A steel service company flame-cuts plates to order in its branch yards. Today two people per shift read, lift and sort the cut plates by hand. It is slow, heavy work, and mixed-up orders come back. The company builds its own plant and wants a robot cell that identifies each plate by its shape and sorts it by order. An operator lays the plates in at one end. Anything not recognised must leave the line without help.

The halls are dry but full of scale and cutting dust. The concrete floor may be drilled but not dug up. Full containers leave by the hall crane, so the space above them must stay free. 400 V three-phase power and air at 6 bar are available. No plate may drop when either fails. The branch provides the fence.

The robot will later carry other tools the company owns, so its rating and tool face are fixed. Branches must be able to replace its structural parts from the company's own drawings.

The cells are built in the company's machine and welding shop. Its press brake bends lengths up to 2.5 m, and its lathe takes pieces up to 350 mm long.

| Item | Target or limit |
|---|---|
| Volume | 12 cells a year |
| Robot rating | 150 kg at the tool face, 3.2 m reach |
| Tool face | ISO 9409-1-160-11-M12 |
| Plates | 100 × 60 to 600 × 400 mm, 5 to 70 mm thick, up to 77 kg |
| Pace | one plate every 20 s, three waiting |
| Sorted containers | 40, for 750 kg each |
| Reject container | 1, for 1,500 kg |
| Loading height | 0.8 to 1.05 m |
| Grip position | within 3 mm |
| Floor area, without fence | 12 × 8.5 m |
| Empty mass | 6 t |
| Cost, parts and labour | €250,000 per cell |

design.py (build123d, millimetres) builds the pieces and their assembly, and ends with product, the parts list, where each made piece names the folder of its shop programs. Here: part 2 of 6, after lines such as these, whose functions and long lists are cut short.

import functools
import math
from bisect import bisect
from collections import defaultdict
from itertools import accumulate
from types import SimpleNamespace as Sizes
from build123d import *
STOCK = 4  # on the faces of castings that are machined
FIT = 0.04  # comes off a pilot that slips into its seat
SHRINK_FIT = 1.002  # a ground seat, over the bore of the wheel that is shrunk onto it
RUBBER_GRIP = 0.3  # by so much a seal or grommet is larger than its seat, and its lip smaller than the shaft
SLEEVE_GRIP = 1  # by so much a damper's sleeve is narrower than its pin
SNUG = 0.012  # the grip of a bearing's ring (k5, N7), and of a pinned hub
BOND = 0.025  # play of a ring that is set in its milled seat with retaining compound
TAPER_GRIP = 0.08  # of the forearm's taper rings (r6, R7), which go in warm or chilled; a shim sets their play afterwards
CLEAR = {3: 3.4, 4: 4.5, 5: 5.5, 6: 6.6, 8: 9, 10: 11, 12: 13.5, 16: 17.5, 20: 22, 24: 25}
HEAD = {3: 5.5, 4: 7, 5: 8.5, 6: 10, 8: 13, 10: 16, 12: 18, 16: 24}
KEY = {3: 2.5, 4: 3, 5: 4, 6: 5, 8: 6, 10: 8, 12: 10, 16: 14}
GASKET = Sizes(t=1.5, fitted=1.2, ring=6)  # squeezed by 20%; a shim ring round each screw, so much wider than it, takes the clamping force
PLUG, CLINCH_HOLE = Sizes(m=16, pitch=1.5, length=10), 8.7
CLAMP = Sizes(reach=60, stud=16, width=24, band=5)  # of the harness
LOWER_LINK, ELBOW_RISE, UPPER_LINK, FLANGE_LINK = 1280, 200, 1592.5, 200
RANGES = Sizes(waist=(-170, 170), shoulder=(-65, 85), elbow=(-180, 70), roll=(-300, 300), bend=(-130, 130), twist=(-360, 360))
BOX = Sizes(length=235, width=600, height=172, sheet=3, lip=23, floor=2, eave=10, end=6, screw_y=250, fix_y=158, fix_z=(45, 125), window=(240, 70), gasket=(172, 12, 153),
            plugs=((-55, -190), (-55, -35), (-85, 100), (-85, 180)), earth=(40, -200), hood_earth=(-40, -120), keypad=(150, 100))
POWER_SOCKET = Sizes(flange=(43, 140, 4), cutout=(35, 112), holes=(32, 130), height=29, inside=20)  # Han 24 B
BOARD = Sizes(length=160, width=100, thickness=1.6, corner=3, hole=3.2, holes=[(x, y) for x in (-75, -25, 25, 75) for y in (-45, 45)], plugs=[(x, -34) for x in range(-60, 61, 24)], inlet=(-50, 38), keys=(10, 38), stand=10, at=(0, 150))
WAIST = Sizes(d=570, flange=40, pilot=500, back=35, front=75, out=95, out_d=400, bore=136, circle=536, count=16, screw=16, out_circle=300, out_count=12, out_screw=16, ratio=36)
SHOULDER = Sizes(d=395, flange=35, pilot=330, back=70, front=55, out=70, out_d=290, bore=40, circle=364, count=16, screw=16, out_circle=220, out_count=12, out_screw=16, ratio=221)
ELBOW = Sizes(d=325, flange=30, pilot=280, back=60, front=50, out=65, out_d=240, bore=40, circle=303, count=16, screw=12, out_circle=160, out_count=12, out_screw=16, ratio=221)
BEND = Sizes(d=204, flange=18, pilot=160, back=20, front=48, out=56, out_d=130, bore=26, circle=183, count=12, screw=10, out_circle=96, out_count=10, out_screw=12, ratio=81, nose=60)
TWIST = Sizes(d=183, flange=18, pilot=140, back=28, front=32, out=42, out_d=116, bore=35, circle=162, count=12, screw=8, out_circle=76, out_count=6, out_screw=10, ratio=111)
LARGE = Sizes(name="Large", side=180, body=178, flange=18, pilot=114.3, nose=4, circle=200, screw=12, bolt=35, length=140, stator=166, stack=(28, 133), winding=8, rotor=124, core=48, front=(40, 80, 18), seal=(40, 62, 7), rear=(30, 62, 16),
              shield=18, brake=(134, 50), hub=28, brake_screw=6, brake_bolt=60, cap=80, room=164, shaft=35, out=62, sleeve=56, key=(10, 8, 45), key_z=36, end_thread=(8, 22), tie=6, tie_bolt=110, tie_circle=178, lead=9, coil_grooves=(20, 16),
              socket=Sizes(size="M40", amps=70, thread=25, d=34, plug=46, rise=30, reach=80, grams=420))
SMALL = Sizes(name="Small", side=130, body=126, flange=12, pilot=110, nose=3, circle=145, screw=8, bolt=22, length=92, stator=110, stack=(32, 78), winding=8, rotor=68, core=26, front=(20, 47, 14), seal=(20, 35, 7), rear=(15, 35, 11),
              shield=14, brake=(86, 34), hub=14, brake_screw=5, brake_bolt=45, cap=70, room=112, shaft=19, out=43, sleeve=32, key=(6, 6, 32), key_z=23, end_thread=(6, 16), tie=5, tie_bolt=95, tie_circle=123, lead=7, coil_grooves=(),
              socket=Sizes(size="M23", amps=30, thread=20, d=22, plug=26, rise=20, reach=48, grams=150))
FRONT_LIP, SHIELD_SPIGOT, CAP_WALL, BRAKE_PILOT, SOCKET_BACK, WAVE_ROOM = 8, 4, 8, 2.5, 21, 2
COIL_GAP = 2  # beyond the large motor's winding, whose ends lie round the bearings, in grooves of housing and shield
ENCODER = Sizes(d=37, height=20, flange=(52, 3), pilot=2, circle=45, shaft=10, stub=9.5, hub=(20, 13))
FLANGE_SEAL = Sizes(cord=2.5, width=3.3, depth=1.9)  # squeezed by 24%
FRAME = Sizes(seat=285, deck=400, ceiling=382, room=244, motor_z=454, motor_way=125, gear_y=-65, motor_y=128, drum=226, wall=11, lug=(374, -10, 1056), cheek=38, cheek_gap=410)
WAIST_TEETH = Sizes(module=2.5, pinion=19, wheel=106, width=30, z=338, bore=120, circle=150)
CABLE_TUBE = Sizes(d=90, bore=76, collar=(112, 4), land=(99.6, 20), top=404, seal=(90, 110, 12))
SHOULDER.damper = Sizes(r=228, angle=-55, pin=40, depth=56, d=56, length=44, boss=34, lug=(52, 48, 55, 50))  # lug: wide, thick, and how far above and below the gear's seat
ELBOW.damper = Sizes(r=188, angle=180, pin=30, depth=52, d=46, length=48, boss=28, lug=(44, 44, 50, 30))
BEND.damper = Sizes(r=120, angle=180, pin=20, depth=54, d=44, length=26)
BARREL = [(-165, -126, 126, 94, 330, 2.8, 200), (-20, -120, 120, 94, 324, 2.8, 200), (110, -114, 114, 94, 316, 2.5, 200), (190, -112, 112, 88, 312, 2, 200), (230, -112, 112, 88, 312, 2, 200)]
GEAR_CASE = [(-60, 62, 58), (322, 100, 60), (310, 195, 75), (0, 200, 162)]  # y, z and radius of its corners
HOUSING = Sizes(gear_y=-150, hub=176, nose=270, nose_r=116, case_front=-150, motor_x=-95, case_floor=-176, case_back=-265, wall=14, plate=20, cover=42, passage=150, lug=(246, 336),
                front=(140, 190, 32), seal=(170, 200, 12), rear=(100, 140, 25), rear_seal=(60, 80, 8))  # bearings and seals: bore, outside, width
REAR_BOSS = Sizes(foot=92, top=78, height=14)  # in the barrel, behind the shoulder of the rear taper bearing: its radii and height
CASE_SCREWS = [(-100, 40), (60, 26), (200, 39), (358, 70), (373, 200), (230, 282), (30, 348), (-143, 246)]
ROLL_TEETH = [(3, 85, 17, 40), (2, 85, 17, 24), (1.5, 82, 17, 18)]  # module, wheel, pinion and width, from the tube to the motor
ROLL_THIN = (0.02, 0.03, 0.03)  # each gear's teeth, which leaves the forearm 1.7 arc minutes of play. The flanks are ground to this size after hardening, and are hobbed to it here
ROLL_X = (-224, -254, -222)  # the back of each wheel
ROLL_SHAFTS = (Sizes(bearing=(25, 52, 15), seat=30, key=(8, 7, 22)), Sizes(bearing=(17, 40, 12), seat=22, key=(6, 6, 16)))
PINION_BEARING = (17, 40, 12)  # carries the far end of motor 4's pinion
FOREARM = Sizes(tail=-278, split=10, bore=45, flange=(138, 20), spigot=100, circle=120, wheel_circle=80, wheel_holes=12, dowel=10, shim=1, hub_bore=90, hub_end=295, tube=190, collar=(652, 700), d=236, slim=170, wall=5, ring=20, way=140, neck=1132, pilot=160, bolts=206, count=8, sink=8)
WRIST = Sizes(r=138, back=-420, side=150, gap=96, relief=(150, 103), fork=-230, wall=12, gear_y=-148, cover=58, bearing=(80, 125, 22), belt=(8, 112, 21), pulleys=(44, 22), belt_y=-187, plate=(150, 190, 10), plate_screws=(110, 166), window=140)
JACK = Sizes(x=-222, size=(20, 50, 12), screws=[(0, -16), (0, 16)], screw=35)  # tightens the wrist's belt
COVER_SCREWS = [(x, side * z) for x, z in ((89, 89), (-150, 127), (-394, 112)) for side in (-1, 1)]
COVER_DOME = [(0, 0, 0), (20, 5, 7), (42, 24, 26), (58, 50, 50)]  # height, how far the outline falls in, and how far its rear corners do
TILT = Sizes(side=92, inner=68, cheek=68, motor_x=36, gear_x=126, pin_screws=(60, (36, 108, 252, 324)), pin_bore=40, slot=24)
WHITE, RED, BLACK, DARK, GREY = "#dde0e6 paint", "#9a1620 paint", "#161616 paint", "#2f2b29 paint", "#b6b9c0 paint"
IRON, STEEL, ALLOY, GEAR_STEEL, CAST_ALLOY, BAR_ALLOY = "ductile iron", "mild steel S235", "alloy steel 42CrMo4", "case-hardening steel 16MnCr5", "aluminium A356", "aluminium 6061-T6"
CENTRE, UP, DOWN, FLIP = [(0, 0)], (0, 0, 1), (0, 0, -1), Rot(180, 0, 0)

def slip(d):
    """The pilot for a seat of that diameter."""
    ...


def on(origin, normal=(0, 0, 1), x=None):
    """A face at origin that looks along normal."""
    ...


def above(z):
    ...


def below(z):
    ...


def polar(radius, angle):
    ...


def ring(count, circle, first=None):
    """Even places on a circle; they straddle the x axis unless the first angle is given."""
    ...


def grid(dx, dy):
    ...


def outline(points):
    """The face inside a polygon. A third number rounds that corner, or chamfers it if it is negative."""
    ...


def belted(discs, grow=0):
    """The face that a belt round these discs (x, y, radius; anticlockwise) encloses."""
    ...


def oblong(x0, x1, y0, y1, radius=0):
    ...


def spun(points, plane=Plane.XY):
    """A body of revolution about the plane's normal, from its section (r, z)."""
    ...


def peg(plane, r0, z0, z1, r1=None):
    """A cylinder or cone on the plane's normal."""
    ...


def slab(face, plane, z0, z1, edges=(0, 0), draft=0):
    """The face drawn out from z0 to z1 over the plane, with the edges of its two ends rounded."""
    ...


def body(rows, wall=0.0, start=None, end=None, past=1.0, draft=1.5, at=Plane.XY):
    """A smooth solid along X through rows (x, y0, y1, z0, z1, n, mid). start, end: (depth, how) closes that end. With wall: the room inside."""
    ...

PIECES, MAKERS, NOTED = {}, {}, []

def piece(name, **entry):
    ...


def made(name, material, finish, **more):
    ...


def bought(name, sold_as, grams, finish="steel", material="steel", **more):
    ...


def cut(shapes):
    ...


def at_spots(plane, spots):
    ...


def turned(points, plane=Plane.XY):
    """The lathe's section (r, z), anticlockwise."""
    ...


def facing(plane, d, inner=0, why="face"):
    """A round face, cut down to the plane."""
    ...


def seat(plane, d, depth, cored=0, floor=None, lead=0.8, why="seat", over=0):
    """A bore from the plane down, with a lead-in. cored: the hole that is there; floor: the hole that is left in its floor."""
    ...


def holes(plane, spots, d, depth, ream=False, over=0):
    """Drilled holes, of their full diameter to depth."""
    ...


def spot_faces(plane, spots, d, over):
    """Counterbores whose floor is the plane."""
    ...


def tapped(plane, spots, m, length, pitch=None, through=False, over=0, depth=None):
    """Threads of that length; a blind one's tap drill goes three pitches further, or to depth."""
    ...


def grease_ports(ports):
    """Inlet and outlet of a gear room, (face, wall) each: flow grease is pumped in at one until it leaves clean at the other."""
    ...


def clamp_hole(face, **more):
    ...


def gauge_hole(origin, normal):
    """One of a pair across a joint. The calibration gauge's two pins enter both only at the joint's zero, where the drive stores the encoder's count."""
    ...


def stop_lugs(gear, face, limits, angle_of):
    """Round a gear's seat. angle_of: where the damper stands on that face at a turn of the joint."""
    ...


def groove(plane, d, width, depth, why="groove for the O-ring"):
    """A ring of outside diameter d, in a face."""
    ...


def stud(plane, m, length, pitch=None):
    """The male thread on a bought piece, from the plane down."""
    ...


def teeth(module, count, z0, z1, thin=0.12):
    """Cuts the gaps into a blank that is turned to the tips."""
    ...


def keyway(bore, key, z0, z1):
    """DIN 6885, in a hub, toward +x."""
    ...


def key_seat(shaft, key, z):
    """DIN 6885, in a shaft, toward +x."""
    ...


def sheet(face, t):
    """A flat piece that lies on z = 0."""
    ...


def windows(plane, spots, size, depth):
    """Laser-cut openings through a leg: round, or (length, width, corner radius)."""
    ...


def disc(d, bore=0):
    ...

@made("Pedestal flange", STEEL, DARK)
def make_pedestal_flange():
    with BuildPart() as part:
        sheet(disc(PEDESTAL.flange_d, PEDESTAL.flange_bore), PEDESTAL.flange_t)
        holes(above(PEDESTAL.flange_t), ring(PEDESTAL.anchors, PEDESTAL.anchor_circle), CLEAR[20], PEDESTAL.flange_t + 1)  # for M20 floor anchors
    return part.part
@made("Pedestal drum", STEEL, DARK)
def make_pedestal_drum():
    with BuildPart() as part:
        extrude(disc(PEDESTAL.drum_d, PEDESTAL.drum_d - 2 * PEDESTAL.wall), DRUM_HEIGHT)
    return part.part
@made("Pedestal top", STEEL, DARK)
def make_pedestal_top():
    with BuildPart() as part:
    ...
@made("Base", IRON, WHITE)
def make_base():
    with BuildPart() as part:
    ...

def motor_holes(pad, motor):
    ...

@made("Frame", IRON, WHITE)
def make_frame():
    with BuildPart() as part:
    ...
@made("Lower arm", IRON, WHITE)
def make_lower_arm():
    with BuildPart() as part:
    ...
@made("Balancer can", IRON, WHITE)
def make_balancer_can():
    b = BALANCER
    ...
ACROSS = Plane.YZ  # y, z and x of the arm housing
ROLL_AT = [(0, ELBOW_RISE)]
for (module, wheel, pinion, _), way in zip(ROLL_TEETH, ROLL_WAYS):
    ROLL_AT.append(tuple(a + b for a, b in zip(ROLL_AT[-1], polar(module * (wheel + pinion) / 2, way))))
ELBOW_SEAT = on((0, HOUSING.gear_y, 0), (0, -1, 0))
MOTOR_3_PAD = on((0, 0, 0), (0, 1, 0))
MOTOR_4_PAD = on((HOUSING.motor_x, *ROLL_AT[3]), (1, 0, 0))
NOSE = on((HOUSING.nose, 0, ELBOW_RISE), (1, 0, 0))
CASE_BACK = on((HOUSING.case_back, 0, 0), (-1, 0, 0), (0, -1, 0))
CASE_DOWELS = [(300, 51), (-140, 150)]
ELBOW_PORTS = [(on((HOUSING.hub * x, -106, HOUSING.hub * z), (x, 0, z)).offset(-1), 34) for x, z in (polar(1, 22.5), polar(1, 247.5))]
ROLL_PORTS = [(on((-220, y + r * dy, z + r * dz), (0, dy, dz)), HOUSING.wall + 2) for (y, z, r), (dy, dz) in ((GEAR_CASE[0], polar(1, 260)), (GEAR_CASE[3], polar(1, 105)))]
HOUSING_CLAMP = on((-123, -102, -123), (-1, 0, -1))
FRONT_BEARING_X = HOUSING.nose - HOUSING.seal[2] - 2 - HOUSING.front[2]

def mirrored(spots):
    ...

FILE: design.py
@functools.cache
def arm_housing_casting():
    h, axis_4 = HOUSING, on((0, 0, ELBOW_RISE), (1, 0, 0))
    with BuildPart() as part:
        add(body(BARREL))
        cut(body(BARREL[:4], 13, past=0))
        add(spun([(0, 182), (104, 182), (h.nose_r, 214, 20), (h.nose_r, h.nose + STOCK), (0, h.nose + STOCK)], axis_4))
        add(slab(belted(GEAR_CASE), ACROSS, h.case_back - STOCK, h.case_front, (0, 12)))
        add(peg(axis_4, REAR_BOSS.foot, h.case_front - 1, h.case_front + REAR_BOSS.height, REAR_BOSS.top))  # takes the rear bearing's thrust
        add(slab(oblong(-67, 67, -67, 67, 16), MOTOR_4_PAD, h.case_floor - h.motor_x + 8, STOCK))
        add(spun([(0, STOCK), (ELBOW.d / 2 + 4, STOCK), (ELBOW.d / 2 + 6, -6), (h.hub, -12, 8), (h.hub - 2, -56, 24), (128, -98, 30), (104, h.gear_y + 10), (0, h.gear_y + 10)], ELBOW_SEAT))
        add(stop_lugs(ELBOW, ELBOW_SEAT, RANGES.elbow, lambda turn: 90 + turn + ELBOW.damper.angle))
        cut(peg(ELBOW_SEAT, ELBOW.d / 2 + 7, STOCK, 60))  # room for the elbow gear
        add(slab(oblong(-82, 82, -82, 82, 14), MOTOR_3_PAD, -34, STOCK))
        add(slab(belted([(h.lug[0] - 24, 318, 14), (h.lug[0] + 6, 318, 14), (*h.lug, 19)]), Plane.XZ, -11, 11, (4, 4)))  # lifting lug
        with BuildPart(mode=Mode.SUBTRACT):  # the gear room, with bosses for the screws
            add(slab(belted(GEAR_CASE, -h.wall), ACROSS, h.case_back - 20, h.case_floor - STOCK, (0, 6)))
            cut([peg(at, 13, h.case_back - 30, h.case_floor) for at in at_spots(ACROSS, CASE_SCREWS + CASE_DOWELS)])
        cut(spun([(0, h.case_floor - 10), (h.rear[1] / 2 - STOCK, h.case_floor - 10), (h.rear[1] / 2 - STOCK, h.case_floor + h.rear[2] - STOCK), (62, h.case_floor + h.rear[2] - STOCK), (62, -142), (h.passage / 2, -136), (h.passage / 2, 170),
                  (86, 178), (86, FRONT_BEARING_X + STOCK), (h.front[1] / 2 - STOCK, FRONT_BEARING_X + STOCK), (h.front[1] / 2 - STOCK, h.nose + 20), (0, h.nose + 20)], axis_4))
        cut(spun([(0, 20), (136, 20), (136, -36, 4), (146, -44, 8), (140, -66, 12), (96, -92, 20), (76, h.gear_y + 22, 14), (53, h.gear_y + 20), (53, h.gear_y - 20), (0, h.gear_y - 20)], ELBOW_SEAT))
        cut(spun([(0, -95), (22, -95), (22, -62), (51, -52, 10), (51, 10), (0, 10)], MOTOR_4_PAD))
    return part.part


@made("Arm housing", IRON, WHITE)
def make_arm_housing():
    h = HOUSING
    with BuildPart() as part:
        add(arm_housing_casting())
        split(bisect_by=ACROSS.offset(h.case_back))  # the gear case's rim
        floor = [on((h.case_floor, *at), (-1, 0, 0)) for at in ROLL_AT]
        facing(floor[0], h.rear[1] + 40, h.rear[1] - 2 * STOCK, "floor round the rear bearing")
        seat(floor[0], h.rear[1] - TAPER_GRIP, h.rear[2], h.rear[1] - 2 * STOCK, 124, why="seat of the rear bearing")
        for plane, shaft in zip(floor[1:], ROLL_SHAFTS):
            facing(plane, shaft.bearing[1] + 14, why="floor round a gear shaft's bearing")
            seat(plane, shaft.bearing[1] + BOND, shaft.bearing[2], why="seat of a gear shaft's bearing")
            seat(plane.offset(-shaft.bearing[2]), shaft.bearing[1] - 12, 1.5, lead=0, why="room for its inner ring")
        facing(NOSE, 2 * h.nose_r + 4, h.front[1] - 2 * STOCK, "nose")
        seat(NOSE, h.seal[1], h.seal[2], h.front[1] - 2 * STOCK, why="seat of the forearm's seal")
        seat(NOSE.offset(-h.seal[2]), h.front[1] - TAPER_GRIP, h.front[2] + 2, h.front[1] - 2 * STOCK, 172, why="seat of the front bearing")
        facing(MOTOR_4_PAD, 184, 102, "face for motor 4")
        seat(MOTOR_4_PAD, SMALL.pilot, SMALL.nose + 2, 102, why="pilot of motor 4")
        facing(ELBOW_SEAT, ELBOW.d + 14, 272, "face for the elbow gear")
        seat(ELBOW_SEAT, ELBOW.pilot, 42, 272, why="pilot of the elbow gear")
        cut(slab(oblong(-84, 84, -84, 84, 9), MOTOR_3_PAD, 0, STOCK + 1))
        seat(MOTOR_3_PAD, LARGE.pilot, LARGE.nose + 2, 106, why="pilot of motor 3")
        tapped(ELBOW_SEAT, ring(ELBOW.count, ELBOW.circle), ELBOW.screw, 23)
        motor_holes(MOTOR_3_PAD, LARGE)
        motor_holes(MOTOR_4_PAD, SMALL)
        tapped(CASE_BACK, mirrored(CASE_SCREWS), 8, 20)
        holes(CASE_BACK, mirrored(CASE_DOWELS), 8, 16, ream=True)
        holes(on((h.lug[0], 11, h.lug[1]), (0, 1, 0)), CENTRE, 16, 23)
        grease_ports(ELBOW_PORTS + ROLL_PORTS)
        clamp_hole(HOUSING_CLAMP)
        gauge_hole((1 - h.hub, h.gear_y + 22, 0), (-1, 0, 0))
        gauge_hole((h.nose - 30, h.nose_r, ELBOW_RISE), (0, 1, 0))
    return part.part


def shell_cover(form, rim, screws, m):
    """A cast cover that stands on z = 0, with a boss for each screw and a notch for its head. Returns its outside and its hollow."""
    r = HEAD[m] / 2 + 2.5
    with BuildPart() as outside:
        add(form(0))
        for at in (Vector(*each) for each in screws):
            out = at + (rim.outer_wire().closest_points(at)[0] - at).normalized() * 30
            cut(slab(belted([(at.X, at.Y, r), (out.X, out.Y, r + 6)]), Plane.XY, COVER_GRIP + 1.5, 70, draft=-3))
    with BuildPart() as hollow:
        add(form(COVER_WALL))
        cut([peg(at, r + 5, -1, 70, r + 9) for at in at_spots(Plane.XY, screws)])
    return outside.part, hollow.part


def gasket(shape, screws, m):
    t, hole = GASKET.t, m + GASKET.ring + 0.4
    with BuildPart() as part:
        sheet(shape(0), t)
        with BuildPart(mode=Mode.SUBTRACT):
            add(slab(shape(-10), Plane.XY, -1, t + 1))
            cut([peg(at, 11, -2, t + 2) for at in at_spots(Plane.XY, screws)])
        windows(above(t), screws, hole, t)
    return part.part


COVER_GRIP, COVER_WALL = 12, 5


def case_outline(grow=0):
    """Seen from behind."""
    return belted([(-y, z, r) for y, z, r in reversed(GEAR_CASE)], grow)


@functools.cache
def gear_cover_casting():
    dish = lambda wall: slab(case_outline(-1.2 * wall), Plane.XY, 0, HOUSING.cover - wall, (0, 22 - wall), draft=6)
    return shell_cover(dish, case_outline(), mirrored(CASE_SCREWS), 8)


ENTRY = Sizes(x=20, width=60, height=20, y=(2, 24), z=10, ways=((-21, 10), (-10.5, 4), (0, 10), (12, 6), (21.5, 6)))  # ways: place and size of each cable


@made("Gear cover", CAST_ALLOY, WHITE)
def make_gear_cover():
    with BuildPart() as part:
        add(gear_cover_casting()[0])
        cut(gear_cover_casting()[1])
        spot_faces(above(COVER_GRIP), mirrored(CASE_SCREWS), 14.5, 2)
        holes(above(COVER_GRIP), mirrored(CASE_SCREWS), CLEAR[8], COVER_GRIP + 1)
        cut(slab(oblong(ENTRY.x - ENTRY.width / 2, ENTRY.x + ENTRY.width / 2, -10, ENTRY.y[1] + 4), Plane.XY, 0, ENTRY.height))  # open to the rim, so that the cover lifts off the harness
    return part.part


# ================================================================ wrist: x forward from its centre, y along axis 5

WRIST_SIDES = [on((0, side * WRIST.side, 0), (0, side, 0)) for side in (-1, 1)]
NECK_X = FOREARM.neck - UPPER_LINK
NECK = on((NECK_X, 0, 0), (-1, 0, 0))
NECK_SPIGOT = 5
PULLEY_R = [count * WRIST.belt[0] / (2 * math.pi) for count in WRIST.pulleys]
BELT_RUN = (WRIST.belt[0] * WRIST.belt[1] - math.pi * sum(PULLEY_R)) / 4
MOTOR_5_X = -BELT_RUN - math.sqrt(BELT_RUN**2 - (PULLEY_R[0] - PULLEY_R[1]) ** 2 / 2)
BEARING_Y = WRIST.gap + 6
WRIST_DAMPER = [polar(BEND.damper.r, BEND.damper.angle)]
NECK_DOWEL = ring(1, FOREARM.bolts, 0)


def wrist_outline(grow=0, narrow=0):
    r = 62 + narrow  # of the rear corners
    return belted([(0, 0, WRIST.r), (WRIST.back + r, WRIST.r - r - narrow / 3, r), (WRIST.back + r, r + narrow / 3 - WRIST.r, r)], grow)


@functools.cache
def wrist_casting():
    w, right = WRIST, WRIST_SIDES[0]
    rear, front, high = w.back + 10, w.fork - 12, w.r - w.wall + 2  # of the motor room
    with BuildPart() as part:
        add(slab(wrist_outline(), Plane.XZ, -w.side - STOCK, w.side + STOCK))
        add(slab(oblong(w.back - 8, w.fork + 30, -w.r - 6, w.r + 6, 66), Plane.XZ, -116, 116, (5, 5)))  # the motor room's waist
        add(spun([(0, NECK_SPIGOT + STOCK), (FOREARM.pilot / 2 + STOCK, NECK_SPIGOT + STOCK), (FOREARM.pilot / 2 + STOCK, STOCK), (FOREARM.d / 2, STOCK), (FOREARM.d / 2, -16, 20), (FOREARM.d / 2 + 12, -60), (0, -60)], NECK))
        cut(slab(oblong(w.fork, 200, -w.gap, w.gap, 14), Plane.XY, -200, 200))  # the fork
        with BuildPart(mode=Mode.SUBTRACT):  # room for the turning disc
            add(slab(oblong(w.fork, 0, -w.relief[1], w.relief[1], 14), Plane.XY, -200, 200))
            cut(peg(Plane.XZ, w.relief[0], -w.side, w.side))
        with BuildPart(mode=Mode.SUBTRACT):  # pockets in both cheeks, and the motor room
            for side in (-1, 1):
                add(slab(wrist_outline(-w.wall), Plane.XZ, side * (w.relief[1] + w.wall), side * (w.side + 20), (5, 0)))
            add(slab(outline([(rear, -high, 50), (front, -high, 14), (front, high, 14), (rear, high, 50)]), Plane.XZ, -w.side, w.side))  # tight at the fork's root, where a lump would not feed
            cut(slab(oblong(w.back, JACK.x + JACK.size[0] / 2, -w.r, w.r), right, -16, 30))  # wall for the motor plate
            cut([peg(right, w.r, -60, 30), peg(WRIST_SIDES[1], w.bearing[1] / 2 + 16, -60, BEARING_Y + w.bearing[2] + STOCK - w.side)])
            cut([peg(at, 12, -w.side - 30, w.side + 30) for at in at_spots(Plane.XZ, COVER_SCREWS)])
        cut(slab(oblong(MOTOR_5_X - w.window / 2, MOTOR_5_X + w.window / 2, -w.window / 2, w.window / 2, 12), right, -40, 10))
        cut(spun([(0, -70), (BEND.pilot / 2 - STOCK, -70), (BEND.pilot / 2 - STOCK, -16), (BEND.d / 2 - 2, -16), (BEND.d / 2 - 2, 10), (0, 10)], right))
        cut(spun([(0, -70), (55, -70), (55, -44), (w.bearing[1] / 2 - STOCK, -44), (w.bearing[1] / 2 - STOCK, 0), (0, 0)], WRIST_SIDES[1]))
        cut(spun([(0, 20), (66, 20), (66, -8, 6), (88, -20, 10), (92, -70), (0, -70)], NECK))
    return part.part


@made("Wrist housing", CAST_ALLOY, WHITE)
def make_wrist_housing():
    w, (right, left) = WRIST, WRIST_SIDES
    gear, bearing = right.offset(-w.side - w.gear_y - BEND.flange), left.offset(BEARING_Y + w.bearing[2] - w.side)
    with BuildPart() as part:
        add(wrist_casting())
        for side in WRIST_SIDES:
            split(bisect_by=side, keep=Keep.BOTTOM)
            tapped(side, COVER_SCREWS, 6, 14)
        seat(right, BEND.d + 4, w.side + w.gear_y + BEND.flange, BEND.d - 4, BEND.pilot - 2 * STOCK, why="face for the wrist gear")
        seat(gear, BEND.pilot, 36, BEND.pilot - 2 * STOCK, why="pilot of the wrist gear")
        facing(bearing, w.bearing[1] + 34, w.bearing[1] - 2 * STOCK, "boss of the bearing")
        seat(bearing, w.bearing[1] - SNUG, w.bearing[2], w.bearing[1] - 2 * STOCK, 110, why="seat of the bearing")
        facing(NECK.offset(NECK_SPIGOT), FOREARM.d, 132, "end of the neck")
        cut(spun([(slip(FOREARM.pilot) / 2, 0), (FOREARM.d / 2 + 2, 0), (FOREARM.d / 2 + 2, 12), (slip(FOREARM.pilot) / 2, 12)], NECK))
        tapped(NECK, ring(FOREARM.count, FOREARM.bolts), 12, 28)  # in the wrist's aluminium, screws grip over twice their diameter
        holes(NECK, NECK_DOWEL, FOREARM.dowel, 16, ream=True)
        tapped(gear, ring(BEND.count, BEND.circle), BEND.screw, 25)
        holes(right, WRIST_DAMPER, BEND.damper.pin + 0.03, BEND.damper.depth + 1, ream=True)
        tapped(right, [(JACK.x + x, z) for x, z in JACK.screws], 6, 16, through=True)
        gauge_hole((0, -(w.side + w.gap) / 2, w.r), UP)
        tapped(right, [(MOTOR_5_X + x, z) for x, z in grid(*w.plate_screws)], 8, 16, through=True)
    return part.part


@functools.cache
def wrist_cover_casting():
    dome = lambda wall: Solid.make_loft([Pos(0, 0, z * (1 - wall / WRIST.cover)) * wrist_outline(-inset - wall, rear).outer_wire() for z, inset, rear in COVER_DOME])
    return shell_cover(dome, wrist_outline(), COVER_SCREWS, 6)


@made("Wrist cover", CAST_ALLOY, WHITE)
def make_wrist_cover():
    with BuildPart() as part:
        add(wrist_cover_casting()[0])
        cut(wrist_cover_casting()[1])
        spot_faces(above(COVER_GRIP), COVER_SCREWS, 12, 2)
        holes(above(COVER_GRIP), COVER_SCREWS, CLEAR[6], COVER_GRIP + 1)
    return part.part


TILT_SIDES = [on((0, side * TILT.side, 0), (0, side, 0)) for side in (-1, 1)]
TWIST_SEAT = on((TILT.gear_x, 0, 0), (1, 0, 0))
MOTOR_6_PAD = on((TILT.motor_x, 0, 0), (-1, 0, 0))
PIN_SCREWS = [polar(TILT.pin_screws[0] / 2, angle) for angle in TILT.pin_screws[1]]  # clear of the way for the cables
TWIST_PORTS = [(on((62, 0, side * (TILT.side - 1)), (0, 0, side)), 40) for side in (-1, 1)]


@functools.cache
def tilt_casting():
    t = TILT
    with BuildPart() as part:
        add(slab(oblong(-t.side + 1, t.side - 1, -t.side + 1, t.side - 1, 72), Plane.YZ, t.motor_x - STOCK, t.gear_x + STOCK))
        for side in TILT_SIDES:
            add(slab(belted([(0, 0, t.cheek), (t.motor_x + 20, -34, 22), (t.motor_x + 20, 34, 22)]), side, t.inner - t.side, -2))
            add(peg(side, t.cheek - 2, -4, STOCK - 1))
        cut(spun([(0, 10), (TWIST.pilot / 2 - STOCK, 10), (TWIST.pilot / 2 - STOCK, -36), (SMALL.pilot / 2 - STOCK, -52), (SMALL.pilot / 2 - STOCK, -90), (0, -90)], TWIST_SEAT))
        cut(slab(belted([(0, 0, t.pin_bore / 2), (-90, 0, t.slot / 2)]), TILT_SIDES[1], -30, 10))  # way for the cables
    return part.part


@made("Tilt housing", CAST_ALLOY, WHITE)
def make_tilt_housing():
    right, left = TILT_SIDES
    with BuildPart() as part:
        add(tilt_casting())
        for side in TILT_SIDES:
            facing(side, 2 * TILT.cheek, why="side of the housing")
        seat(right, BEND.nose, 5, why="seat of the wrist gear's nose")
        seat(left, WRIST.bearing[0], 4, TILT.pin_bore - 2, why="seat of the hollow pin")
        facing(TWIST_SEAT, 200, TWIST.pilot - 2 * STOCK, "face for the flange gear")
        seat(TWIST_SEAT, TWIST.pilot, TWIST.back + 2, TWIST.pilot - 2 * STOCK, why="pilot of the flange gear")
        cut(slab(oblong(-TILT.inner + 1, TILT.inner - 1, -110, 110), MOTOR_6_PAD, 0, STOCK + 1))
        seat(MOTOR_6_PAD, SMALL.pilot, SMALL.nose + 2, SMALL.pilot - 2 * STOCK, why="pilot of motor 6")
        spots = ring(BEND.out_count, BEND.out_circle)
        tapped(right, [at for at in spots if at[0] < TILT.motor_x], BEND.out_screw, TILT.side - TILT.inner, through=True)
        tapped(right, [at for at in spots if at[0] > TILT.motor_x], BEND.out_screw, 27)
        tapped(left.offset(-4), PIN_SCREWS, 8, TILT.side - TILT.inner - 4, through=True)
        tapped(TWIST_SEAT, ring(TWIST.count, TWIST.circle), TWIST.screw, 19)
        motor_holes(MOTOR_6_PAD, SMALL)
        grease_ports(TWIST_PORTS)
        gauge_hole((0, -(TILT.side + TILT.inner) / 2, TILT.cheek), UP)
        gauge_hole((TILT.gear_x - 26, 0, TILT.side - 1), UP)
    return part.part


# ================================================================ standard parts


def standard(name, sold_as, build, **more):
    """A catalogue part, entered when it is first asked for."""
    return MAKERS.get(name) or piece(name, bought=sold_as, **more)(build)


def hexagon(flats):
    return outline([polar(flats / math.sqrt(3), 60 * k) for k in range(6)])


def shank(m, length):
    return [(0, -length), (m / 2, -length, -0.6), (m / 2, 0)]


def revolved(points, *cuts):
    with BuildPart() as part:
        add(spun(points))
        for shape in cuts:
            cut(shape)
    return part.part


def sleeve(bore, d, z0, z1):
    return revolved([(bore / 2, z0), (d / 2, z0), (d / 2, z1), (bore / 2, z1)])


def screw(m, length):
    build = lambda: revolved([*shank(m, length), (HEAD[m] / 2, 0), (HEAD[m] / 2, m, -m / 10), (0, m)], slab(hexagon(KEY[m]), Plane.XY, 0.45 * m, m))
    return standard(f"Screw M{m}x{length}", f"ISO4762 M{m}x{length}", build, finish="zinc steel")


def button_screw(m, length):
    r, high = 0.875 * m + (6 - m) * 0.375, 0.55 * m
    build = lambda: revolved([*shank(m, length), (r, 0), (r, 0.5), (0.84 * r, high * 2 / 3, 0.66 * m), (0.44 * r, high), (0, high)], slab(hexagon(m - 2), Plane.XY, 0.4 * high, m))
    return standard(f"Button screw M{m}x{length}", f"ISO7380 M{m}x{length}", build, finish="zinc steel")


def bolt(m, length):
    build = lambda: revolved([*shank(m, length), (0, 0)]) + slab(hexagon(1.5 * m), Plane.XY, 0, 0.625 * m)
    return standard(f"Bolt M{m}x{length}", f"ISO4017 M{m}x{length}", build, finish="zinc steel")


def grub_screw(m, length):
    return standard(f"Grub screw M{m}x{length}", f"ISO4026 M{m}x{length}", lambda: revolved([*shank(m, length), (0, 0)], slab(hexagon(m / 2), Plane.XY, -0.42 * m, 0)), finish="blackened steel")


NUTS = {4: (7, 3.2), 6: (10, 5.2), 10: (16, 8.4), 12: (18, 10.8), 16: (24, 14.8)}  # across the flats, and high


def nut(m):
    return standard(f"Nut M{m}", f"ISO4032 M{m}", lambda: slab(hexagon(NUTS[m][0]), Plane.XY, 0, NUTS[m][1]) - peg(Plane.XY, m / 2, 0, m))


def clinch_nut():
    return standard("Clinch nut M6", "CLINCH M6", lambda: revolved([(3, -0.9), (CLINCH_HOLE / 2, -0.9), (CLINCH_HOLE / 2, 0), (5.5, 0), (5.5, 4), (3, 4)]), finish="zinc steel")


def shim_ring(m):
    size = f"{m} x {m + GASKET.ring} x {GASKET.fitted}"
    return standard(f"Shim ring M{m}", f"support ring DIN 988, {size}", lambda: sleeve(m + 0.1, m + GASKET.ring, 0, GASKET.fitted), grams=1, material="spring steel", finish="steel")


def torus(bore, cord, z=0):
    with BuildPart() as part:
        add(Solid.make_torus((bore + cord) / 2, cord / 2, above(z)))
    return part.part


def o_ring(bore, cord):
    return standard(f"O ring {bore}x{cord}", f"ORING {bore}x{cord}", lambda: torus(bore, cord), material="rubber NBR", finish="black rubber")


def wave_washer(d):
    """As fitted, from z = 0 down."""
    def build():
        t, steps = 0.4, range(-10, 11)
        wave = [[Vector(k * d / 16, side * t / 2 - WAVE_ROOM / 2 + (WAVE_ROOM - t) / 2 * math.cos(k * math.pi / 4)) for k in steps] for side in (-1, 1)]
        strip = Face(Wire([Edge.make_spline(wave[0]), Edge.make_line(wave[0][-1], wave[1][-1]), Edge.make_spline(wave[1][::-1]), Edge.make_line(wave[1][0], wave[0][0])]))
        with BuildPart() as part:
            add(sleeve(round(0.8 * d), d - 0.6, -WAVE_ROOM - 1, 1))
            add(slab(strip, Plane.XZ, -d, d), mode=Mode.INTERSECT)
        return part.part

    return standard(f"Wave washer {d}", f"wave spring washer for a bearing of {d}, 0.4 thick, 3.5 high when free", build, grams=round(d * d / 1100), material="spring steel", finish="blackened steel", flexible=True)


@bought("Grease plug", "taper screw plug DIN 906, M16 x 1.5, with thread sealant", 13, "zinc steel")
def make_grease_plug():
    with BuildPart() as part:
        stud(Plane.XY, PLUG.m, PLUG.length, PLUG.pitch)
        cut(slab(hexagon(8), Plane.XY, -5, 0))
    return part.part


@bought("Earth lug", "ring terminal M6 for 4 mm2, with captive toothed washer", 3, "tin", "copper")
def make_earth_lug():
    with BuildPart() as part:
        add(slab(belted([(0, 0, 6), (18, 0, 3)]), Plane.XY, 0, 1.5))
        add(peg(on((12, 0, 3.5), (1, 0, 0)), 3, 0, 10))
        cut(peg(Plane.XY, 3.2, 0, 2))
    return part.part


def harness_clamp(bore):
    """On a stud; the harness runs along x."""
    def build():
        with BuildPart() as part:
            add(spun([(bore / 2, -CLAMP.width / 2, 2), (bore / 2 + CLAMP.band, -CLAMP.width / 2), (bore / 2 + CLAMP.band, CLAMP.width / 2), (bore / 2, CLAMP.width / 2, 2)], on((0, 0, CLAMP.reach), (1, 0, 0))))
            add(slab(hexagon(13), above(CLAMP.reach - bore / 2), -16, -2))
            add(peg(Plane.XY, 4, 0, CLAMP.reach - bore / 2 - 10))
            stud(Plane.XY, 8, CLAMP.stud)
        return part.part

    return standard(f"Harness clamp {bore}", f"hinged cable clamp {bore}, rubber lined, on an M8 stud", build, grams=2 * bore, material="steel", finish="zinc steel")


def harness_grip(hole, bore):
    r, half = hole / 2 + RUBBER_GRIP, 10
    build = lambda: revolved([(bore / 2, -half, 4), (r, -half, -1), (r, half, -1), (bore / 2, half, 4)])
    return standard(f"Harness grip {hole}", f"split cable grommet for a {hole} hole and a bundle of {bore}", build, grams=round(hole * hole / 90), material="rubber NBR", finish="light grey rubber")

def cable_tie(name, discs):
    """Drawn tight round these discs."""
    return standard(f"{name} cable tie", f"cable tie 7.6 wide, nylon, {math.ceil(belted(discs).outer_wire().length / 100 + 0.5) * 100} long", lambda: belt_loop(discs, 1.5, 7.6), grams=6, material="PA6", finish="black plastic", flexible=True)


def washer():
    return standard("Washer M24", "washer ISO 7089, 25 x 44 x 4", lambda: sleeve(25, 44, 0, 4), grams=32, material="steel", finish="zinc steel")


def dowel(d, length):
    return standard(f"Dowel {d}x{length}", f"ISO2338 {d}x{length}", lambda: revolved([(0, 0), (d / 2, 0, -d / 10), (d / 2, length, -d / 10), (0, length)]))


def damper_pin(d):
    length = d.depth + d.length
    build = lambda: revolved([(0, -d.depth), (d.pin / 2, -d.depth, -1.5), (d.pin / 2, d.length, -1.5), (0, d.length)])
    return standard(f"Damper pin {d.pin}", f"hardened dowel pin {d.pin} x {length}", build, grams=round(d.pin**2 * length * 0.0062), material="steel", finish="ground steel")


def damper_sleeve(d):
    bore = d.pin - SLEEVE_GRIP
    build = lambda: revolved([(bore / 2, 0), (d.d / 2, 0), (d.d / 2, d.length, -1), (bore / 2, d.length)])
    return standard(f"Damper sleeve {d.d}", f"polyurethane bush, 95 Shore A, {bore} x {d.d} x {d.length}", build, grams=round((d.d**2 - d.pin**2) * d.length * 0.00095), material="rubber", finish="black rubber")


def key(size):
    width, height, length = size
    build = lambda: slab(belted([((width - length) / 2, 0, width / 2), ((length - width) / 2, 0, width / 2)]), Plane.XY, 0, height)
    return standard("Key %dx%dx%d" % size, "parallel key DIN 6885 A, %d x %d x %d" % size, build, grams=round(width * height * length * 0.0072), material="steel C45", finish="steel")


def inner_ring_d(size):
    return size[0] + 0.32 * (size[1] - size[0])


def bearing(size, kind="ball"):
    """Outer and inner ring, on z = 0."""
    bore, d, width = size
    between, grams = inner_ring_d(size), (d * d - bore * bore) * width * 0.0043
    name, sold_as = f"{kind.capitalize()} bearing {bore}x{d}", f"{kind} bearing, {bore} x {d} x {width}" + (", sealed" if kind == "ball" else "")
    groove = [(0, 0.25), (3, 0.25), (3, 0.75), (0, 0.75)] * (kind == "ball")  # the row of balls, which holds the rings together, is drawn as a ridge
    race = lambda play: [(between / 2 + play, 0), *((between / 2 + rise + play, width * share + math.copysign(play, share - 0.5)) for rise, share in groove), (between / 2 + play, width)]
    outer = lambda: revolved([(d / 2, 0, -0.6), (d / 2, width, -0.6), *race(0.05)[::-1]])
    inner = lambda: revolved([(bore / 2, 0, -0.6), *race(0), (bore / 2, width, -0.6)])
    return [standard(f"{name} {side} ring", sold_as, build, grams=round(grams * share), material="bearing steel 100Cr6", finish="ground steel") for side, build, share in (("outer", outer, 0.7), ("inner", inner, 0.3))]


def seal(size):
    """Its air side lies on z = 0."""
    bore, d, width = size
    r, R = (bore - RUBBER_GRIP) / 2, (d + RUBBER_GRIP) / 2
    build = lambda: revolved([(r + 2, 0), (R, 0), (R, width, -0.6), (R - 1.6, width), (R - 1.6, 1.8), (r + 3.2, 1.8), (r + 3.2, width - 1), (r + 1, width - 1), (r, width - 2.4), (r, width - 3), (r + 1.4, 2)])
    return standard("Shaft seal %dx%dx%d" % size, "rotary shaft seal %d x %d x %d, type A, nbr" % size, build, grams=round((d * d - bore * bore) * width * 0.0017), material="rubber NBR", finish="black rubber")


def bush(size):
    bore, d, length = size
    return standard("Bush %dx%dx%d" % size, "wrapped composite bush %d x %d x %d" % size, lambda: sleeve(bore + 0.1, d + 0.08, 0, length), grams=round((d * d - bore * bore) * length * 0.006), material="steel", finish="bronze")


# ================================================================ servo motors: one set of pieces for axes 1 to 3, one for axes 4 to 6


def octagon(m):
    return outline([(*polar(m.body / 2 / math.cos(math.pi / 8), 22.5 + 45 * k), 12) for k in range(8)])


def flange_outline(m):
    return oblong(-m.side / 2, m.side / 2, -m.side / 2, m.side / 2, m.side / 14)


def motor_stations(m):
    """Depths behind the flange: of the rear bearing, the brake, the encoder, and the cap's end."""
    brake = m.length + m.shield
    return Sizes(rear=m.length - SHIELD_SPIGOT, brake=brake, encoder=brake + m.brake[1], end=brake + m.cap)


def ties(m):
    return ring(4, m.tie_circle, 22.5)


def brake_screws(m):
    return ring(3, m.brake[0] - 2.6 * m.brake_screw, 60)


def lead_hole(m):
    return ((m.brake[0] + m.lead) / 2 + 1.5, 0)


def socket_face(m):
    return on((m.body / 2, 0, SOCKET_BACK - motor_stations(m).end), (1, 0, 0), (0, 0, 1))


def flange_seal_bore(m):
    return round(m.pilot) + 6


def spigot(plane, d, height):
    add(spun([(0, 0), (d / 2, 0), (d / 2, height, -0.8), (0, height)], plane))


def motor_housing(m):
    back, bearing_end = below(-m.length), FRONT_LIP + m.front[2]
    with BuildPart() as part:
        extrude(flange_outline(m), m.flange, dir=(0, 0, -1))
        extrude(octagon(m), m.length, dir=(0, 0, -1))
        spigot(Plane.XY, slip(m.pilot), m.nose)
        seat(back, m.stator, m.length - m.stack[0], why="bore of the stator")
        seat(below(-m.stack[0]), m.stator - 6, m.stack[0] - bearing_end, lead=0, why="room for the windings")
        if m.coil_grooves:
            groove(below(-bearing_end), m.stator - 6, m.coil_grooves[0], bearing_end - m.stack[0] + m.winding + COIL_GAP, "groove for the winding's end")
        seat(below(-bearing_end), m.front[1] - SNUG, m.front[2], why="seat of the front bearing")
        seat(above(m.nose), m.seal[1], m.seal[2], why="seat of the seal")
        seat(above(m.nose - m.seal[2]), m.seal[1] - 4, FRONT_LIP + m.nose - m.seal[2] + 1, lead=0, why="way for the shaft")
        groove(Plane.XY, flange_seal_bore(m) + 2 * FLANGE_SEAL.cord, FLANGE_SEAL.width, FLANGE_SEAL.depth)
        holes(Plane.XY, ring(4, m.circle), CLEAR[m.screw], m.flange + 1)
        tapped(back, [(x, -y) for x, y in ties(m)], m.tie, m.tie_bolt - m.shield - m.cap + 2)
    return part.part


def motor_shield(m):
    """z = 0 lies on the housing."""
    with BuildPart() as part:
        extrude(octagon(m), m.shield, dir=(0, 0, -1))
        spigot(Plane.XY, slip(m.stator), SHIELD_SPIGOT)
        seat(above(SHIELD_SPIGOT), m.rear[1] + FIT / 2, m.rear[2] + WAVE_ROOM, why="seat of the rear bearing, which floats")
        seat(above(SHIELD_SPIGOT - m.rear[2] - WAVE_ROOM), m.hub + 12, m.shield + SHIELD_SPIGOT - m.rear[2] - WAVE_ROOM + 0.5, lead=0, why="seat of the brake's pilot")
        if m.coil_grooves:
            groove(above(SHIELD_SPIGOT), m.stator - 6, m.coil_grooves[1], m.stack[1] + m.winding + COIL_GAP - m.length + SHIELD_SPIGOT, "groove for the winding's end")
        holes(Plane.XY, ties(m), CLEAR[m.tie], m.shield + 1)
        holes(below(-m.shield), [lead_hole(m)], m.lead, m.shield + SHIELD_SPIGOT + 1)
        tapped(below(-m.shield), [(x, -y) for x, y in brake_screws(m)], m.brake_screw, m.brake_bolt - m.brake[1] + 1.5)
    return part.part


def motor_cap(m):
    with BuildPart() as part:
        extrude(octagon(m), m.cap, dir=(0, 0, -1))
        seat(Plane.XY, m.room, m.cap - CAP_WALL, lead=0, why="room for brake and encoder")
        holes(Plane.XY, ties(m), CLEAR[m.tie], m.cap / 2 + 1)
        holes(below(-m.cap), [(x, -y) for x, y in ties(m)], CLEAR[m.tie], m.cap / 2 + 1)
        tapped(on((m.body / 2, 0, SOCKET_BACK - m.cap), (1, 0, 0)), CENTRE, m.socket.thread, (m.body - m.room) / 2 + 1, pitch=1.5, through=True)
    return part.part


def brake_flat(m):
    return m.hub / 2 - m.hub / 10


def motor_shaft(m):
    s, shoulder, step = motor_stations(m), -FRONT_LIP - m.front[2], m.rear[0] + (m.rear[1] - m.rear[0]) / 4
    end, hub, rear = -s.encoder - ENCODER.stub, -s.encoder, -s.rear - m.rear[2]
    (r_stub, r_hub, r_core), (r_rear, r_front, r_out) = (slip(d) / 2 for d in (ENCODER.shaft, m.hub, m.core)), ((d + SNUG) / 2 for d in (m.rear[0], m.front[0], m.shaft))
    with BuildPart() as part:
        turned([(0, end), (r_stub, end, -0.5), (r_stub, hub), (r_hub, hub, -0.5), (r_hub, rear), (r_rear, rear), (r_rear, -s.rear), (step / 2, -s.rear), (step / 2, 3 - s.rear),
                (r_core, 3 - s.rear, -1), (r_core, shoulder, -0.5), (r_front, shoulder), (r_front, m.nose), (r_out, m.nose + r_front - r_out), (r_out, m.out, -1), (0, m.out)])
        cut(slab(oblong(brake_flat(m), m.hub, -m.hub, m.hub), Plane.XY, hub - 1, -s.brake))  # drives the brake's disc
        key_seat(m.shaft, m.key, m.key_z)
        tapped(below(end), CENTRE, 4, 11)
        tapped(above(m.out), CENTRE, *m.end_thread)
    return part.part


def blind_keyway(m):
    """In a hub that bottoms on the motor's shaft; the slotting tool runs out into a cross hole."""
    d = m.key[0] + 2
    holes(on((m.sleeve / 2, 0, m.out - d / 2 - 1), (1, 0, 0)), CENTRE, d, (m.sleeve - m.shaft) / 2 + 2)
    keyway(m.shaft, m.key, m.nose + 3, m.out - d / 2 - 1)


def draw_hole(m, reach):
    """For the screw that holds a gear home on the end of the motor's shaft."""
    holes(above(reach), CENTRE, CLEAR[m.end_thread[0]], reach - m.out + 1)


def motor_stator(m):
    (z0, z1), r, inside = m.stack, slip(m.stator) / 2, m.rotor / 2 + 0.8
    return revolved([(inside, -z1), (inside + 3, -z1), (inside + 3, -z1 - m.winding, 3), (r - 5, -z1 - m.winding, 3), (r - 5, -z1), (r, -z1), (r, -z0), (r - 5, -z0), (r - 5, m.winding - z0, 3), (inside + 3, m.winding - z0, 3), (inside + 3, -z0), (inside, -z0)])


ENCODER_SCREWS = ring(2, ENCODER.circle)


def brake_body(m):
    """z = 0 lies on the shield, which centres it; its back centres the encoder."""
    (d, length), lining = m.brake, m.brake[0] / 2 - 2.6 * m.brake_screw
    inside, pilot, floor = m.hub / 2 + 3, slip(m.hub + 12) / 2, ENCODER.pilot + 0.5 - length
    with BuildPart() as part:
        add(spun([(inside, floor), (ENCODER.d / 2, floor), (ENCODER.d / 2, -length, -0.3), (d / 2, -length, -1), (d / 2, 0), (pilot, 0), (pilot, BRAKE_PILOT, -0.6), (inside, BRAKE_PILOT), (inside, -4), (lining, -4), (lining, -12.1), (inside, -12.1)]))
        cut([peg(at, CLEAR[m.brake_screw] / 2, -length, 0) for at in at_spots(Plane.XY, brake_screws(m))])
        tapped(below(-length), ENCODER_SCREWS, 3, 7)
    return part.part


def brake_disc(m):
    bore = peg(Plane.XY, m.hub / 2, -30, 0) - slab(oblong(brake_flat(m) + 0.02, m.hub, -m.hub, m.hub), Plane.XY, -30, 0)
    lining = m.brake[0] / 2 - 2.6 * m.brake_screw - 1
    return revolved([(0, -20), (m.hub / 2 + 2.5, -20), (m.hub / 2 + 2.5, -12.05), (lining, -12.05), (lining, -4.05), (0, -4.05)], bore)


KIT_ENCODER = "absolute kit encoder 37 mm, 17 bits a turn and 4096 turns by gears, no battery, two-wire DSL interface with thermistor input"


@bought("Encoder", KIT_ENCODER, 45, "black plastic", "aluminium 6061")
def make_encoder():
    """z = 0 lies on the brake."""
    (d, t), bore = ENCODER.flange, ENCODER.hub[0] / 2 + 0.4
    with BuildPart() as part:
        add(spun([(bore, -ENCODER.height), (ENCODER.d / 2, -ENCODER.height, -1), (ENCODER.d / 2, -t), (d / 2, -t), (d / 2, 0), (slip(ENCODER.d) / 2, 0), (slip(ENCODER.d) / 2, ENCODER.pilot, -0.4), (ENCODER.d / 2 - 2, ENCODER.pilot), (ENCODER.d / 2 - 2, 0), (bore, 0)]))
        cut([peg(at, CLEAR[3] / 2, -t, 0) for at in at_spots(Plane.XY, ENCODER_SCREWS)])
    return part.part


@bought("Encoder rotor", KIT_ENCODER, 20)
def make_encoder_rotor():
    """A central screw clamps it against the shaft's shoulder."""
    (d, length), bore, floor = ENCODER.hub, ENCODER.shaft / 2, -ENCODER.stub - 0.5
    return revolved([(CLEAR[4] / 2, -length), (d / 2, -length), (d / 2, 0), (bore, 0), (bore, floor), (CLEAR[4] / 2, floor)])


def motor_socket(s):
    with BuildPart() as part:
        extrude(hexagon(s.d + 2), 6, dir=(0, 0, 1))
        add(spun([(0, 0), (s.d / 2, 0), (s.d / 2, s.rise + s.d / 2 + 2, 6), (0, s.rise + s.d / 2 + 2)]))
        add(spun([(0, 0), (s.d / 2 - 1, 0), (s.d / 2 - 1, s.reach / 3), (s.plug / 2, s.reach / 3), (s.plug / 2, 0.75 * s.reach), (s.d / 2 - 2, s.reach), (0, s.reach)], on((0, 0, s.rise), (1, 0, 0))))
        stud(Plane.XY, s.thread, 7, 1.5)
    return part.part


def motor_kit(m, torque, brake_torque, grams):
    """Enters the pieces of one motor size."""
    stator, brake = f"frameless servo motor {m.stator} x {m.stack[1] - m.stack[0]}, {torque} N m, 400 V, with thermistor", f"spring-applied holding brake {brake_torque} N m, 24 V, {m.brake[0]} x {m.brake[1]}"
    name, s = f"{m.name} motor ", m.socket
    return Sizes(
        housing=made(name + "housing", BAR_ALLOY, WHITE)(lambda: motor_housing(m)),
        shield=made(name + "shield", BAR_ALLOY, WHITE)(lambda: motor_shield(m)),
        cap=made(name + "cap", BAR_ALLOY, WHITE)(lambda: motor_cap(m)),
        shaft=made(name + "shaft", ALLOY, "steel")(lambda: motor_shaft(m)),
        stator=bought(name + "stator", stator, grams[0], "copper")(lambda: motor_stator(m)),
        rotor=bought(name + "rotor", stator, grams[1], "nickel")(lambda: sleeve(m.core, m.rotor, -m.stack[1], -m.stack[0])),
        brake=bought(name + "brake", brake, grams[2], "zinc steel")(lambda: brake_body(m)),
        disc=bought(name + "brake disc", brake, grams[3], "blackened steel")(lambda: brake_disc(m)),
        socket=bought(name + "socket", f"{s.size} hybrid angle socket with its keyed plug, 630 V {s.amps} A, thread M{s.thread} x 1.5", s.grams, "nickel", "zinc")(lambda: motor_socket(s)),
    )


LARGE.kit, SMALL.kit = motor_kit(LARGE, 40, 80, (7500, 8100, 4200, 350)), motor_kit(SMALL, 10, 20, (2200, 1050, 1150, 90))

# ================================================================ reducers


CASE_SEAL = Sizes(cord=3, width=4, depth=2.5, z=-10)  # squeezed by 17%
TUBE_SEAL_Z = WAIST.out - 12


def seal_groove(bore, z):
    return sleeve(bore, bore + 2 * CASE_SEAL.depth, z - CASE_SEAL.width / 2, z + CASE_SEAL.width / 2)


def gear_case(g):
    r, pilot, room = g.d / 2, slip(g.pilot) / 2, slip(g.out_d) / 2 + 0.07
    section = [(room, -g.back), (pilot, -g.back, -1), (pilot, 0), (r, 0), (r, g.flange), (pilot, g.flange), (pilot, g.front, -1), (room, g.front)]
    holes = [peg(at, CLEAR[g.screw] / 2, 0, g.flange) for at in at_spots(Plane.XY, ring(g.count, g.circle))]
    return revolved(section, holes, *([] if g is BEND else [seal_groove(g.pilot - 2 * CASE_SEAL.depth, CASE_SEAL.z)]))


def gear_output(g, through=0):
    r, back, spots = slip(g.out_d) / 2, 2 - g.back, ring(g.out_count, g.out_circle)
    with BuildPart() as part:
        add(spun([(0, back), (r, back), (r, g.out, -1), (0, g.out)]))
        cut(peg(Plane.XY, g.bore / 2, back, 20))
        if through:
            cut([peg(Plane.XY, through / 2, 0, g.out), peg(Plane.XY, g.bore / 2 + 4.1, 0, 10)])
            cut([peg(above(g.out), CABLE_TUBE.collar[0] / 2 + 0.5, -CABLE_TUBE.collar[1], 0), seal_groove(CABLE_TUBE.land[0], TUBE_SEAL_Z)])  # holds down the cable tube, and seals on it
        if g is BEND:  # bolted from its back
            spigot(above(g.out), g.nose - FIT, 4)
            cut([spun([(0, back), (10, back), (10, BEND_HEADS), (CLEAR[12] / 2, BEND_HEADS), (CLEAR[12] / 2, g.out), (0, g.out)], at) for at in at_spots(Plane.XY, spots)])
        else:
            tapped(above(g.out), spots, g.out_screw, 2 * g.out_screw)
    return part.part


def input_gear(m, g, reach):
    """On the motor's shaft; its teeth, inside the reducer, are not drawn."""
    with BuildPart() as part:
        add(spun([(m.shaft / 2, m.nose + 3), (m.sleeve / 2, m.nose + 3), (m.sleeve / 2, m.out + 8, -1), (g.bore / 2 - 0.5, m.out + 10), (g.bore / 2 - 0.5, reach, -1), (0, reach), (0, m.out), (m.shaft / 2, m.out)]))
        blind_keyway(m)
        draw_hole(m, reach)
    return part.part


BEND_HEADS, PULLEY_BORE = 0, 19
WHEEL_1_Z = FRAME.seat - WAIST_TEETH.z


def centre_gear():
    """The hollow input of the waist's reducer."""
    flange, r = -WAIST.back - 2, WAIST.bore / 2 - 0.05
    with BuildPart() as part:
        add(sleeve(WAIST.bore - 1, WAIST.bore + 8, 0.05, 9.95))  # its bearing
        add(spun([(50, WHEEL_1_Z - 10), (slip(WAIST_TEETH.bore) / 2, WHEEL_1_Z - 10, -1), (slip(WAIST_TEETH.bore) / 2, WHEEL_1_Z), (86, WHEEL_1_Z), (86, flange), (r, flange), (r, 19.9), (50, 19.9)]))
        tapped(below(WHEEL_1_Z), ring(6, WAIST_TEETH.circle), 8, flange - WHEEL_1_Z, through=True)
    return part.part


def pulley_bore(z0, z1, play=0):
    return peg(Plane.XY, PULLEY_BORE / 2, z0, z1) - slab(oblong(PULLEY_BORE / 2 - 2 + play, 20, -20, 20), Plane.XY, z0, z1)


def bend_input():
    return peg(Plane.XY, BEND.bore / 2 - 0.05, -BEND.back - 4, 19.9) + pulley_bore(WRIST.belt_y - WRIST.gear_y - 14, 0)


def reducer_kit(name, g, rating, grams, make_input, through=0):
    sold_as = f"cycloidal reducer with main bearings, {'greased and sealed on both sides' if g is BEND else 'lip seal and O-rings'}, {g.ratio} to 1, {rating} N m, flange {g.d}"
    rubber = lambda part, bore, z: bought(f"{name} gear {part} seal", sold_as, round(bore / 35), "black rubber", "rubber NBR")(lambda: torus(bore, CASE_SEAL.cord, z))
    return Sizes(case=bought(f"{name} gear case", sold_as, grams[0], WHITE)(lambda: gear_case(g)), output=bought(f"{name} gear output", sold_as, grams[1], "steel")(lambda: gear_output(g, through)),
                 input=bought(f"{name} gear input", sold_as, grams[2], "blackened steel")(make_input), seal=g is not BEND and rubber("case", g.pilot - 2 * CASE_SEAL.depth, CASE_SEAL.z),
                 tube_seal=through and rubber("tube", CABLE_TUBE.land[0] - 2 * (CASE_SEAL.cord - CASE_SEAL.depth), TUBE_SEAL_Z))


# From each motor's flange to the end of the gear on its shaft
WAIST.reach, SHOULDER.reach, ELBOW.reach, TWIST.reach = FRAME.motor_z - WAIST_TEETH.z + 2, FRAME.motor_y - FRAME.gear_y - 30, -HOUSING.gear_y - 20, TILT.gear_x - TILT.motor_x + 5
WAIST.kit = reducer_kit("Waist", WAIST, 4900, (66000, 82000, 5500), centre_gear, 100)
SHOULDER.kit = reducer_kit("Shoulder", SHOULDER, 7000, (32000, 68000, 1500), lambda: input_gear(LARGE, SHOULDER, SHOULDER.reach))
ELBOW.kit = reducer_kit("Elbow", ELBOW, 5000, (18000, 38000, 1200), lambda: input_gear(LARGE, ELBOW, ELBOW.reach))
BEND.kit = reducer_kit("Wrist", BEND, 1225, (6000, 7500, 250), bend_input)
TWIST.kit = reducer_kit("Flange", TWIST, 600, (3900, 4700, 450), lambda: input_gear(SMALL, TWIST, TWIST.reach))

# ================================================================ spur gears


def tip(module, count):
    return module * (count / 2 + 1)


def neck_of(module, count):
    """Lets the hob run out."""
    return module * (count / 2 - 1.25) - 1


def pinion(m, module, count, z0, z1, end=(), **more):
    """Pressed on a motor's shaft, over its key. end: the section beyond the teeth, where a bearing holds it on; without one, a screw does."""
    neck, start = neck_of(module, count), m.nose + 3
    with BuildPart() as part:
        turned([(m.shaft / 2, start, -0.8), (m.sleeve / 2, start, -0.5), (m.sleeve / 2, z0 - 20), (neck, z0 - 20), (neck, z0), (tip(module, count), z0), (tip(module, count), z1), *(end or [(0, z1)]), (0, m.out), (m.shaft / 2, m.out)])
        blind_keyway(m)
        if not end:
            draw_hole(m, z1)
        teeth(module, count, z0, z1, **more)
    return part.part


@made("Waist pinion", GEAR_STEEL, "steel")
def make_waist_pinion():
    t = WAIST_TEETH
    return pinion(LARGE, t.module, t.pinion, FRAME.motor_z - t.z - t.width, WAIST.reach)


@made("Waist wheel", GEAR_STEEL, "steel")
def make_waist_wheel():
    t = WAIST_TEETH
    with BuildPart() as part:
        turned([(t.bore / 2, 0, -1), (tip(t.module, t.wheel), 0), (tip(t.module, t.wheel), t.width), (t.bore / 2, t.width, -1)])
        holes(above(t.width), ring(6, t.circle), CLEAR[8], t.width + 1)
        teeth(t.module, t.wheel, 0, t.width)
    return part.part


@made("Roll pinion", GEAR_STEEL, "steel")
def make_roll_pinion():
    """Its far end runs in the bearing plate."""
    (module, _, count, width), (bore, _, wide) = ROLL_TEETH[2], PINION_BEARING
    z1, shoulder, neck, journal = HOUSING.motor_x - ROLL_X[2] + 2, HOUSING.motor_x - HOUSING.case_back, neck_of(module, count), (bore + SNUG) / 2
    return pinion(SMALL, module, count, z1 - width - 4, z1, [(neck, z1), (neck, shoulder), (journal, shoulder), (journal, shoulder + wide, -1), (0, shoulder + wide)], thin=ROLL_THIN[2])


WHEEL_WEB = 20
WHEEL_HOLES = ring(FOREARM.wheel_holes, FOREARM.wheel_circle, 0)
WHEEL_DOWELS = WHEEL_HOLES[::4]
WHEEL_SCREWS = [at for at in WHEEL_HOLES if at not in WHEEL_DOWELS]


@made("Tube wheel", GEAR_STEEL, "steel")
def make_tube_wheel():
    """z is the arm housing's x. Its boss bears on the rear taper bearing."""
    (module, count, _, width), z0, face = ROLL_TEETH[0], ROLL_X[0], HOUSING.case_floor
    bore, boss, r = HOUSING.rear_seal[0] / 2, inner_ring_d(HOUSING.rear) / 2 - 1, tip(module, count)
    with BuildPart() as part:
        turned([(bore, face - WHEEL_WEB, -1), (r - 22, face - WHEEL_WEB), (r - 22, z0, -1), (r, z0), (r, z0 + width), (boss, z0 + width), (boss, face, -0.5), (bore, face, -1)])
        holes(above(face), WHEEL_SCREWS, CLEAR[10], WHEEL_WEB + 1)
        holes(above(face), WHEEL_DOWELS, FOREARM.dowel + 0.03, WHEEL_WEB + 1, ream=True)
        teeth(module, count, z0, z0 + width, ROLL_THIN[0])
    return part.part


@made("Setting shim", "steel DC01", "steel")
def make_setting_shim():
    """Between the spindle and its wheel: its thickness is chosen to preload the taper bearings. It goes in dry."""
    with BuildPart() as part:
        sheet(disc(HOUSING.rear[0] - 1, HOUSING.rear_seal[0] + 0.5), FOREARM.shim)
        windows(above(FOREARM.shim), WHEEL_HOLES, CLEAR[10], FOREARM.shim)
    return part.part


def keyed_wheel(stage):
    (module, count, _, width), z0, shaft = ROLL_TEETH[stage], ROLL_X[stage], ROLL_SHAFTS[stage - 1]
    with BuildPart() as part:
        turned([(shaft.seat / 2, z0, -0.8), (tip(module, count), z0), (tip(module, count), z0 + width), (shaft.seat / 2, z0 + width, -0.8)])
        keyway(shaft.seat, shaft.key, z0, z0 + width)
        teeth(module, count, z0, z0 + width, ROLL_THIN[stage])
    return part.part


@made("Middle wheel", GEAR_STEEL, "steel")
def make_middle_wheel():
    return keyed_wheel(1)


@made("Fast wheel", GEAR_STEEL, "steel")
def make_fast_wheel():
    return keyed_wheel(2)


def key_z(stage):
    return ROLL_X[stage] + ROLL_TEETH[stage][3] / 2


def pinion_shaft(stage):
    """Carries the pinion of this stage and the wheel of the next."""
    (module, _, count, width), shaft = ROLL_TEETH[stage], ROLL_SHAFTS[stage]
    front, back, z0, z1 = HOUSING.case_floor, HOUSING.case_back, ROLL_X[stage] - 2, ROLL_X[stage] + width + 2
    journal, wheel, collar, wide = (shaft.bearing[0] + SNUG) / 2, shaft.seat * SHRINK_FIT / 2, shaft.seat / 2 + 3, shaft.bearing[2]
    rear_collar, front_collar = (ROLL_X[1] + ROLL_TEETH[1][3], z1 + 2) if stage == 0 else (z0 - 2, ROLL_X[2])
    with BuildPart() as part:
        turned([(0, back - wide), (journal, back - wide, -1), (journal, back), (wheel, back, -0.5), (wheel, rear_collar), (collar, rear_collar), (collar, z0), (tip(module, count), z0), (tip(module, count), z1),
                (collar, z1), (collar, front_collar), (wheel, front_collar), (wheel, front, -0.5), (journal, front), (journal, front + wide, -1), (0, front + wide)])
        key_seat(shaft.seat, shaft.key, key_z(stage + 1))
        teeth(module, count, z0, z1, ROLL_THIN[stage])
    return part.part


@made("Middle shaft", GEAR_STEEL, "steel")
def make_middle_shaft():
    return pinion_shaft(0)


@made("Fast shaft", GEAR_STEEL, "steel")
def make_fast_shaft():
    return pinion_shaft(1)


PLATE_BEARINGS = [*(shaft.bearing for shaft in ROLL_SHAFTS), PINION_BEARING]


@made("Bearing plate", "aluminium 5052-H32", WHITE)
def make_bearing_plate():
    """Closes the gear case, on anaerobic flange sealant; z = 0 lies on its rim."""
    h, (middle, *faces) = HOUSING, [on((*at, 0), DOWN) for at in mirrored(ROLL_AT)]
    with BuildPart() as part:
        sheet(case_outline(), h.plate)
        windows(middle, CENTRE, h.rear_seal[0] + 6, h.plate)
        seat(middle, h.rear_seal[1], h.rear_seal[2], h.rear_seal[0] + 6, why="seat of the seal")
        for face, (_, d, width) in zip(faces, PLATE_BEARINGS):
            seat(face, d + BOND, width, why="blind seat of a bearing")
            seat(face.offset(-width), d - 10, 1, lead=0, why="room for its inner ring")
        holes(below(0), [(x, -y) for x, y in mirrored(CASE_SCREWS)], CLEAR[8], h.plate + 1)
        holes(below(0), [(x, -y) for x, y in mirrored(CASE_DOWELS)], 8.03, h.plate + 1, ream=True)
    return part.part


@bought("Cable entry", "split rubber cable entry, 60 x 20, five ways", 26, "black rubber", "rubber NBR")
def make_cable_entry():
    e, half = ENTRY, ENTRY.width / 2 + RUBBER_GRIP
    with BuildPart() as part:
        add(slab(oblong(e.x - half, e.x + half, *e.y), Plane.XY, GASKET.t - GASKET.fitted, e.height + 1))
        cut([peg(on((e.x + x, 0, e.z), (0, 1, 0)), d / 2, 0, 30) for x, d in e.ways])
    return part.part


@made("Gear cover gasket", "rubber NBR", "black rubber")
def make_gear_cover_gasket():
    return gasket(case_outline, mirrored(CASE_SCREWS), 8)


# ================================================================ small pieces of base and balancer

TRAY_HEIGHT, TRAY_WIDTH = BOX.height - BOX.sheet - GASKET.fitted, BOX.width - 2 * (BOX.sheet + BOX.end + 1)
HOOD_SCREWS = [(side * (BOX.length - BOX.lip - 8) / 2, y) for side in (-1, 1) for y in (-BOX.screw_y, 0, BOX.screw_y)]
BOARD_POSTS = [(BOARD.at[0] + y, BOARD.at[1] + x) for x, y in BOARD.holes]
POWER_SPOTS, ROUND_SPOTS = BOX.plugs[:2], BOX.plugs[2:]
POWER_SCREWS = [(x + dx, y + dy) for x, y in POWER_SPOTS for dx, dy in grid(*POWER_SOCKET.holes)]
KEYPAD_FACE = on((-BOX.length / 2, *BOX.keypad), (-1, 0, 0))
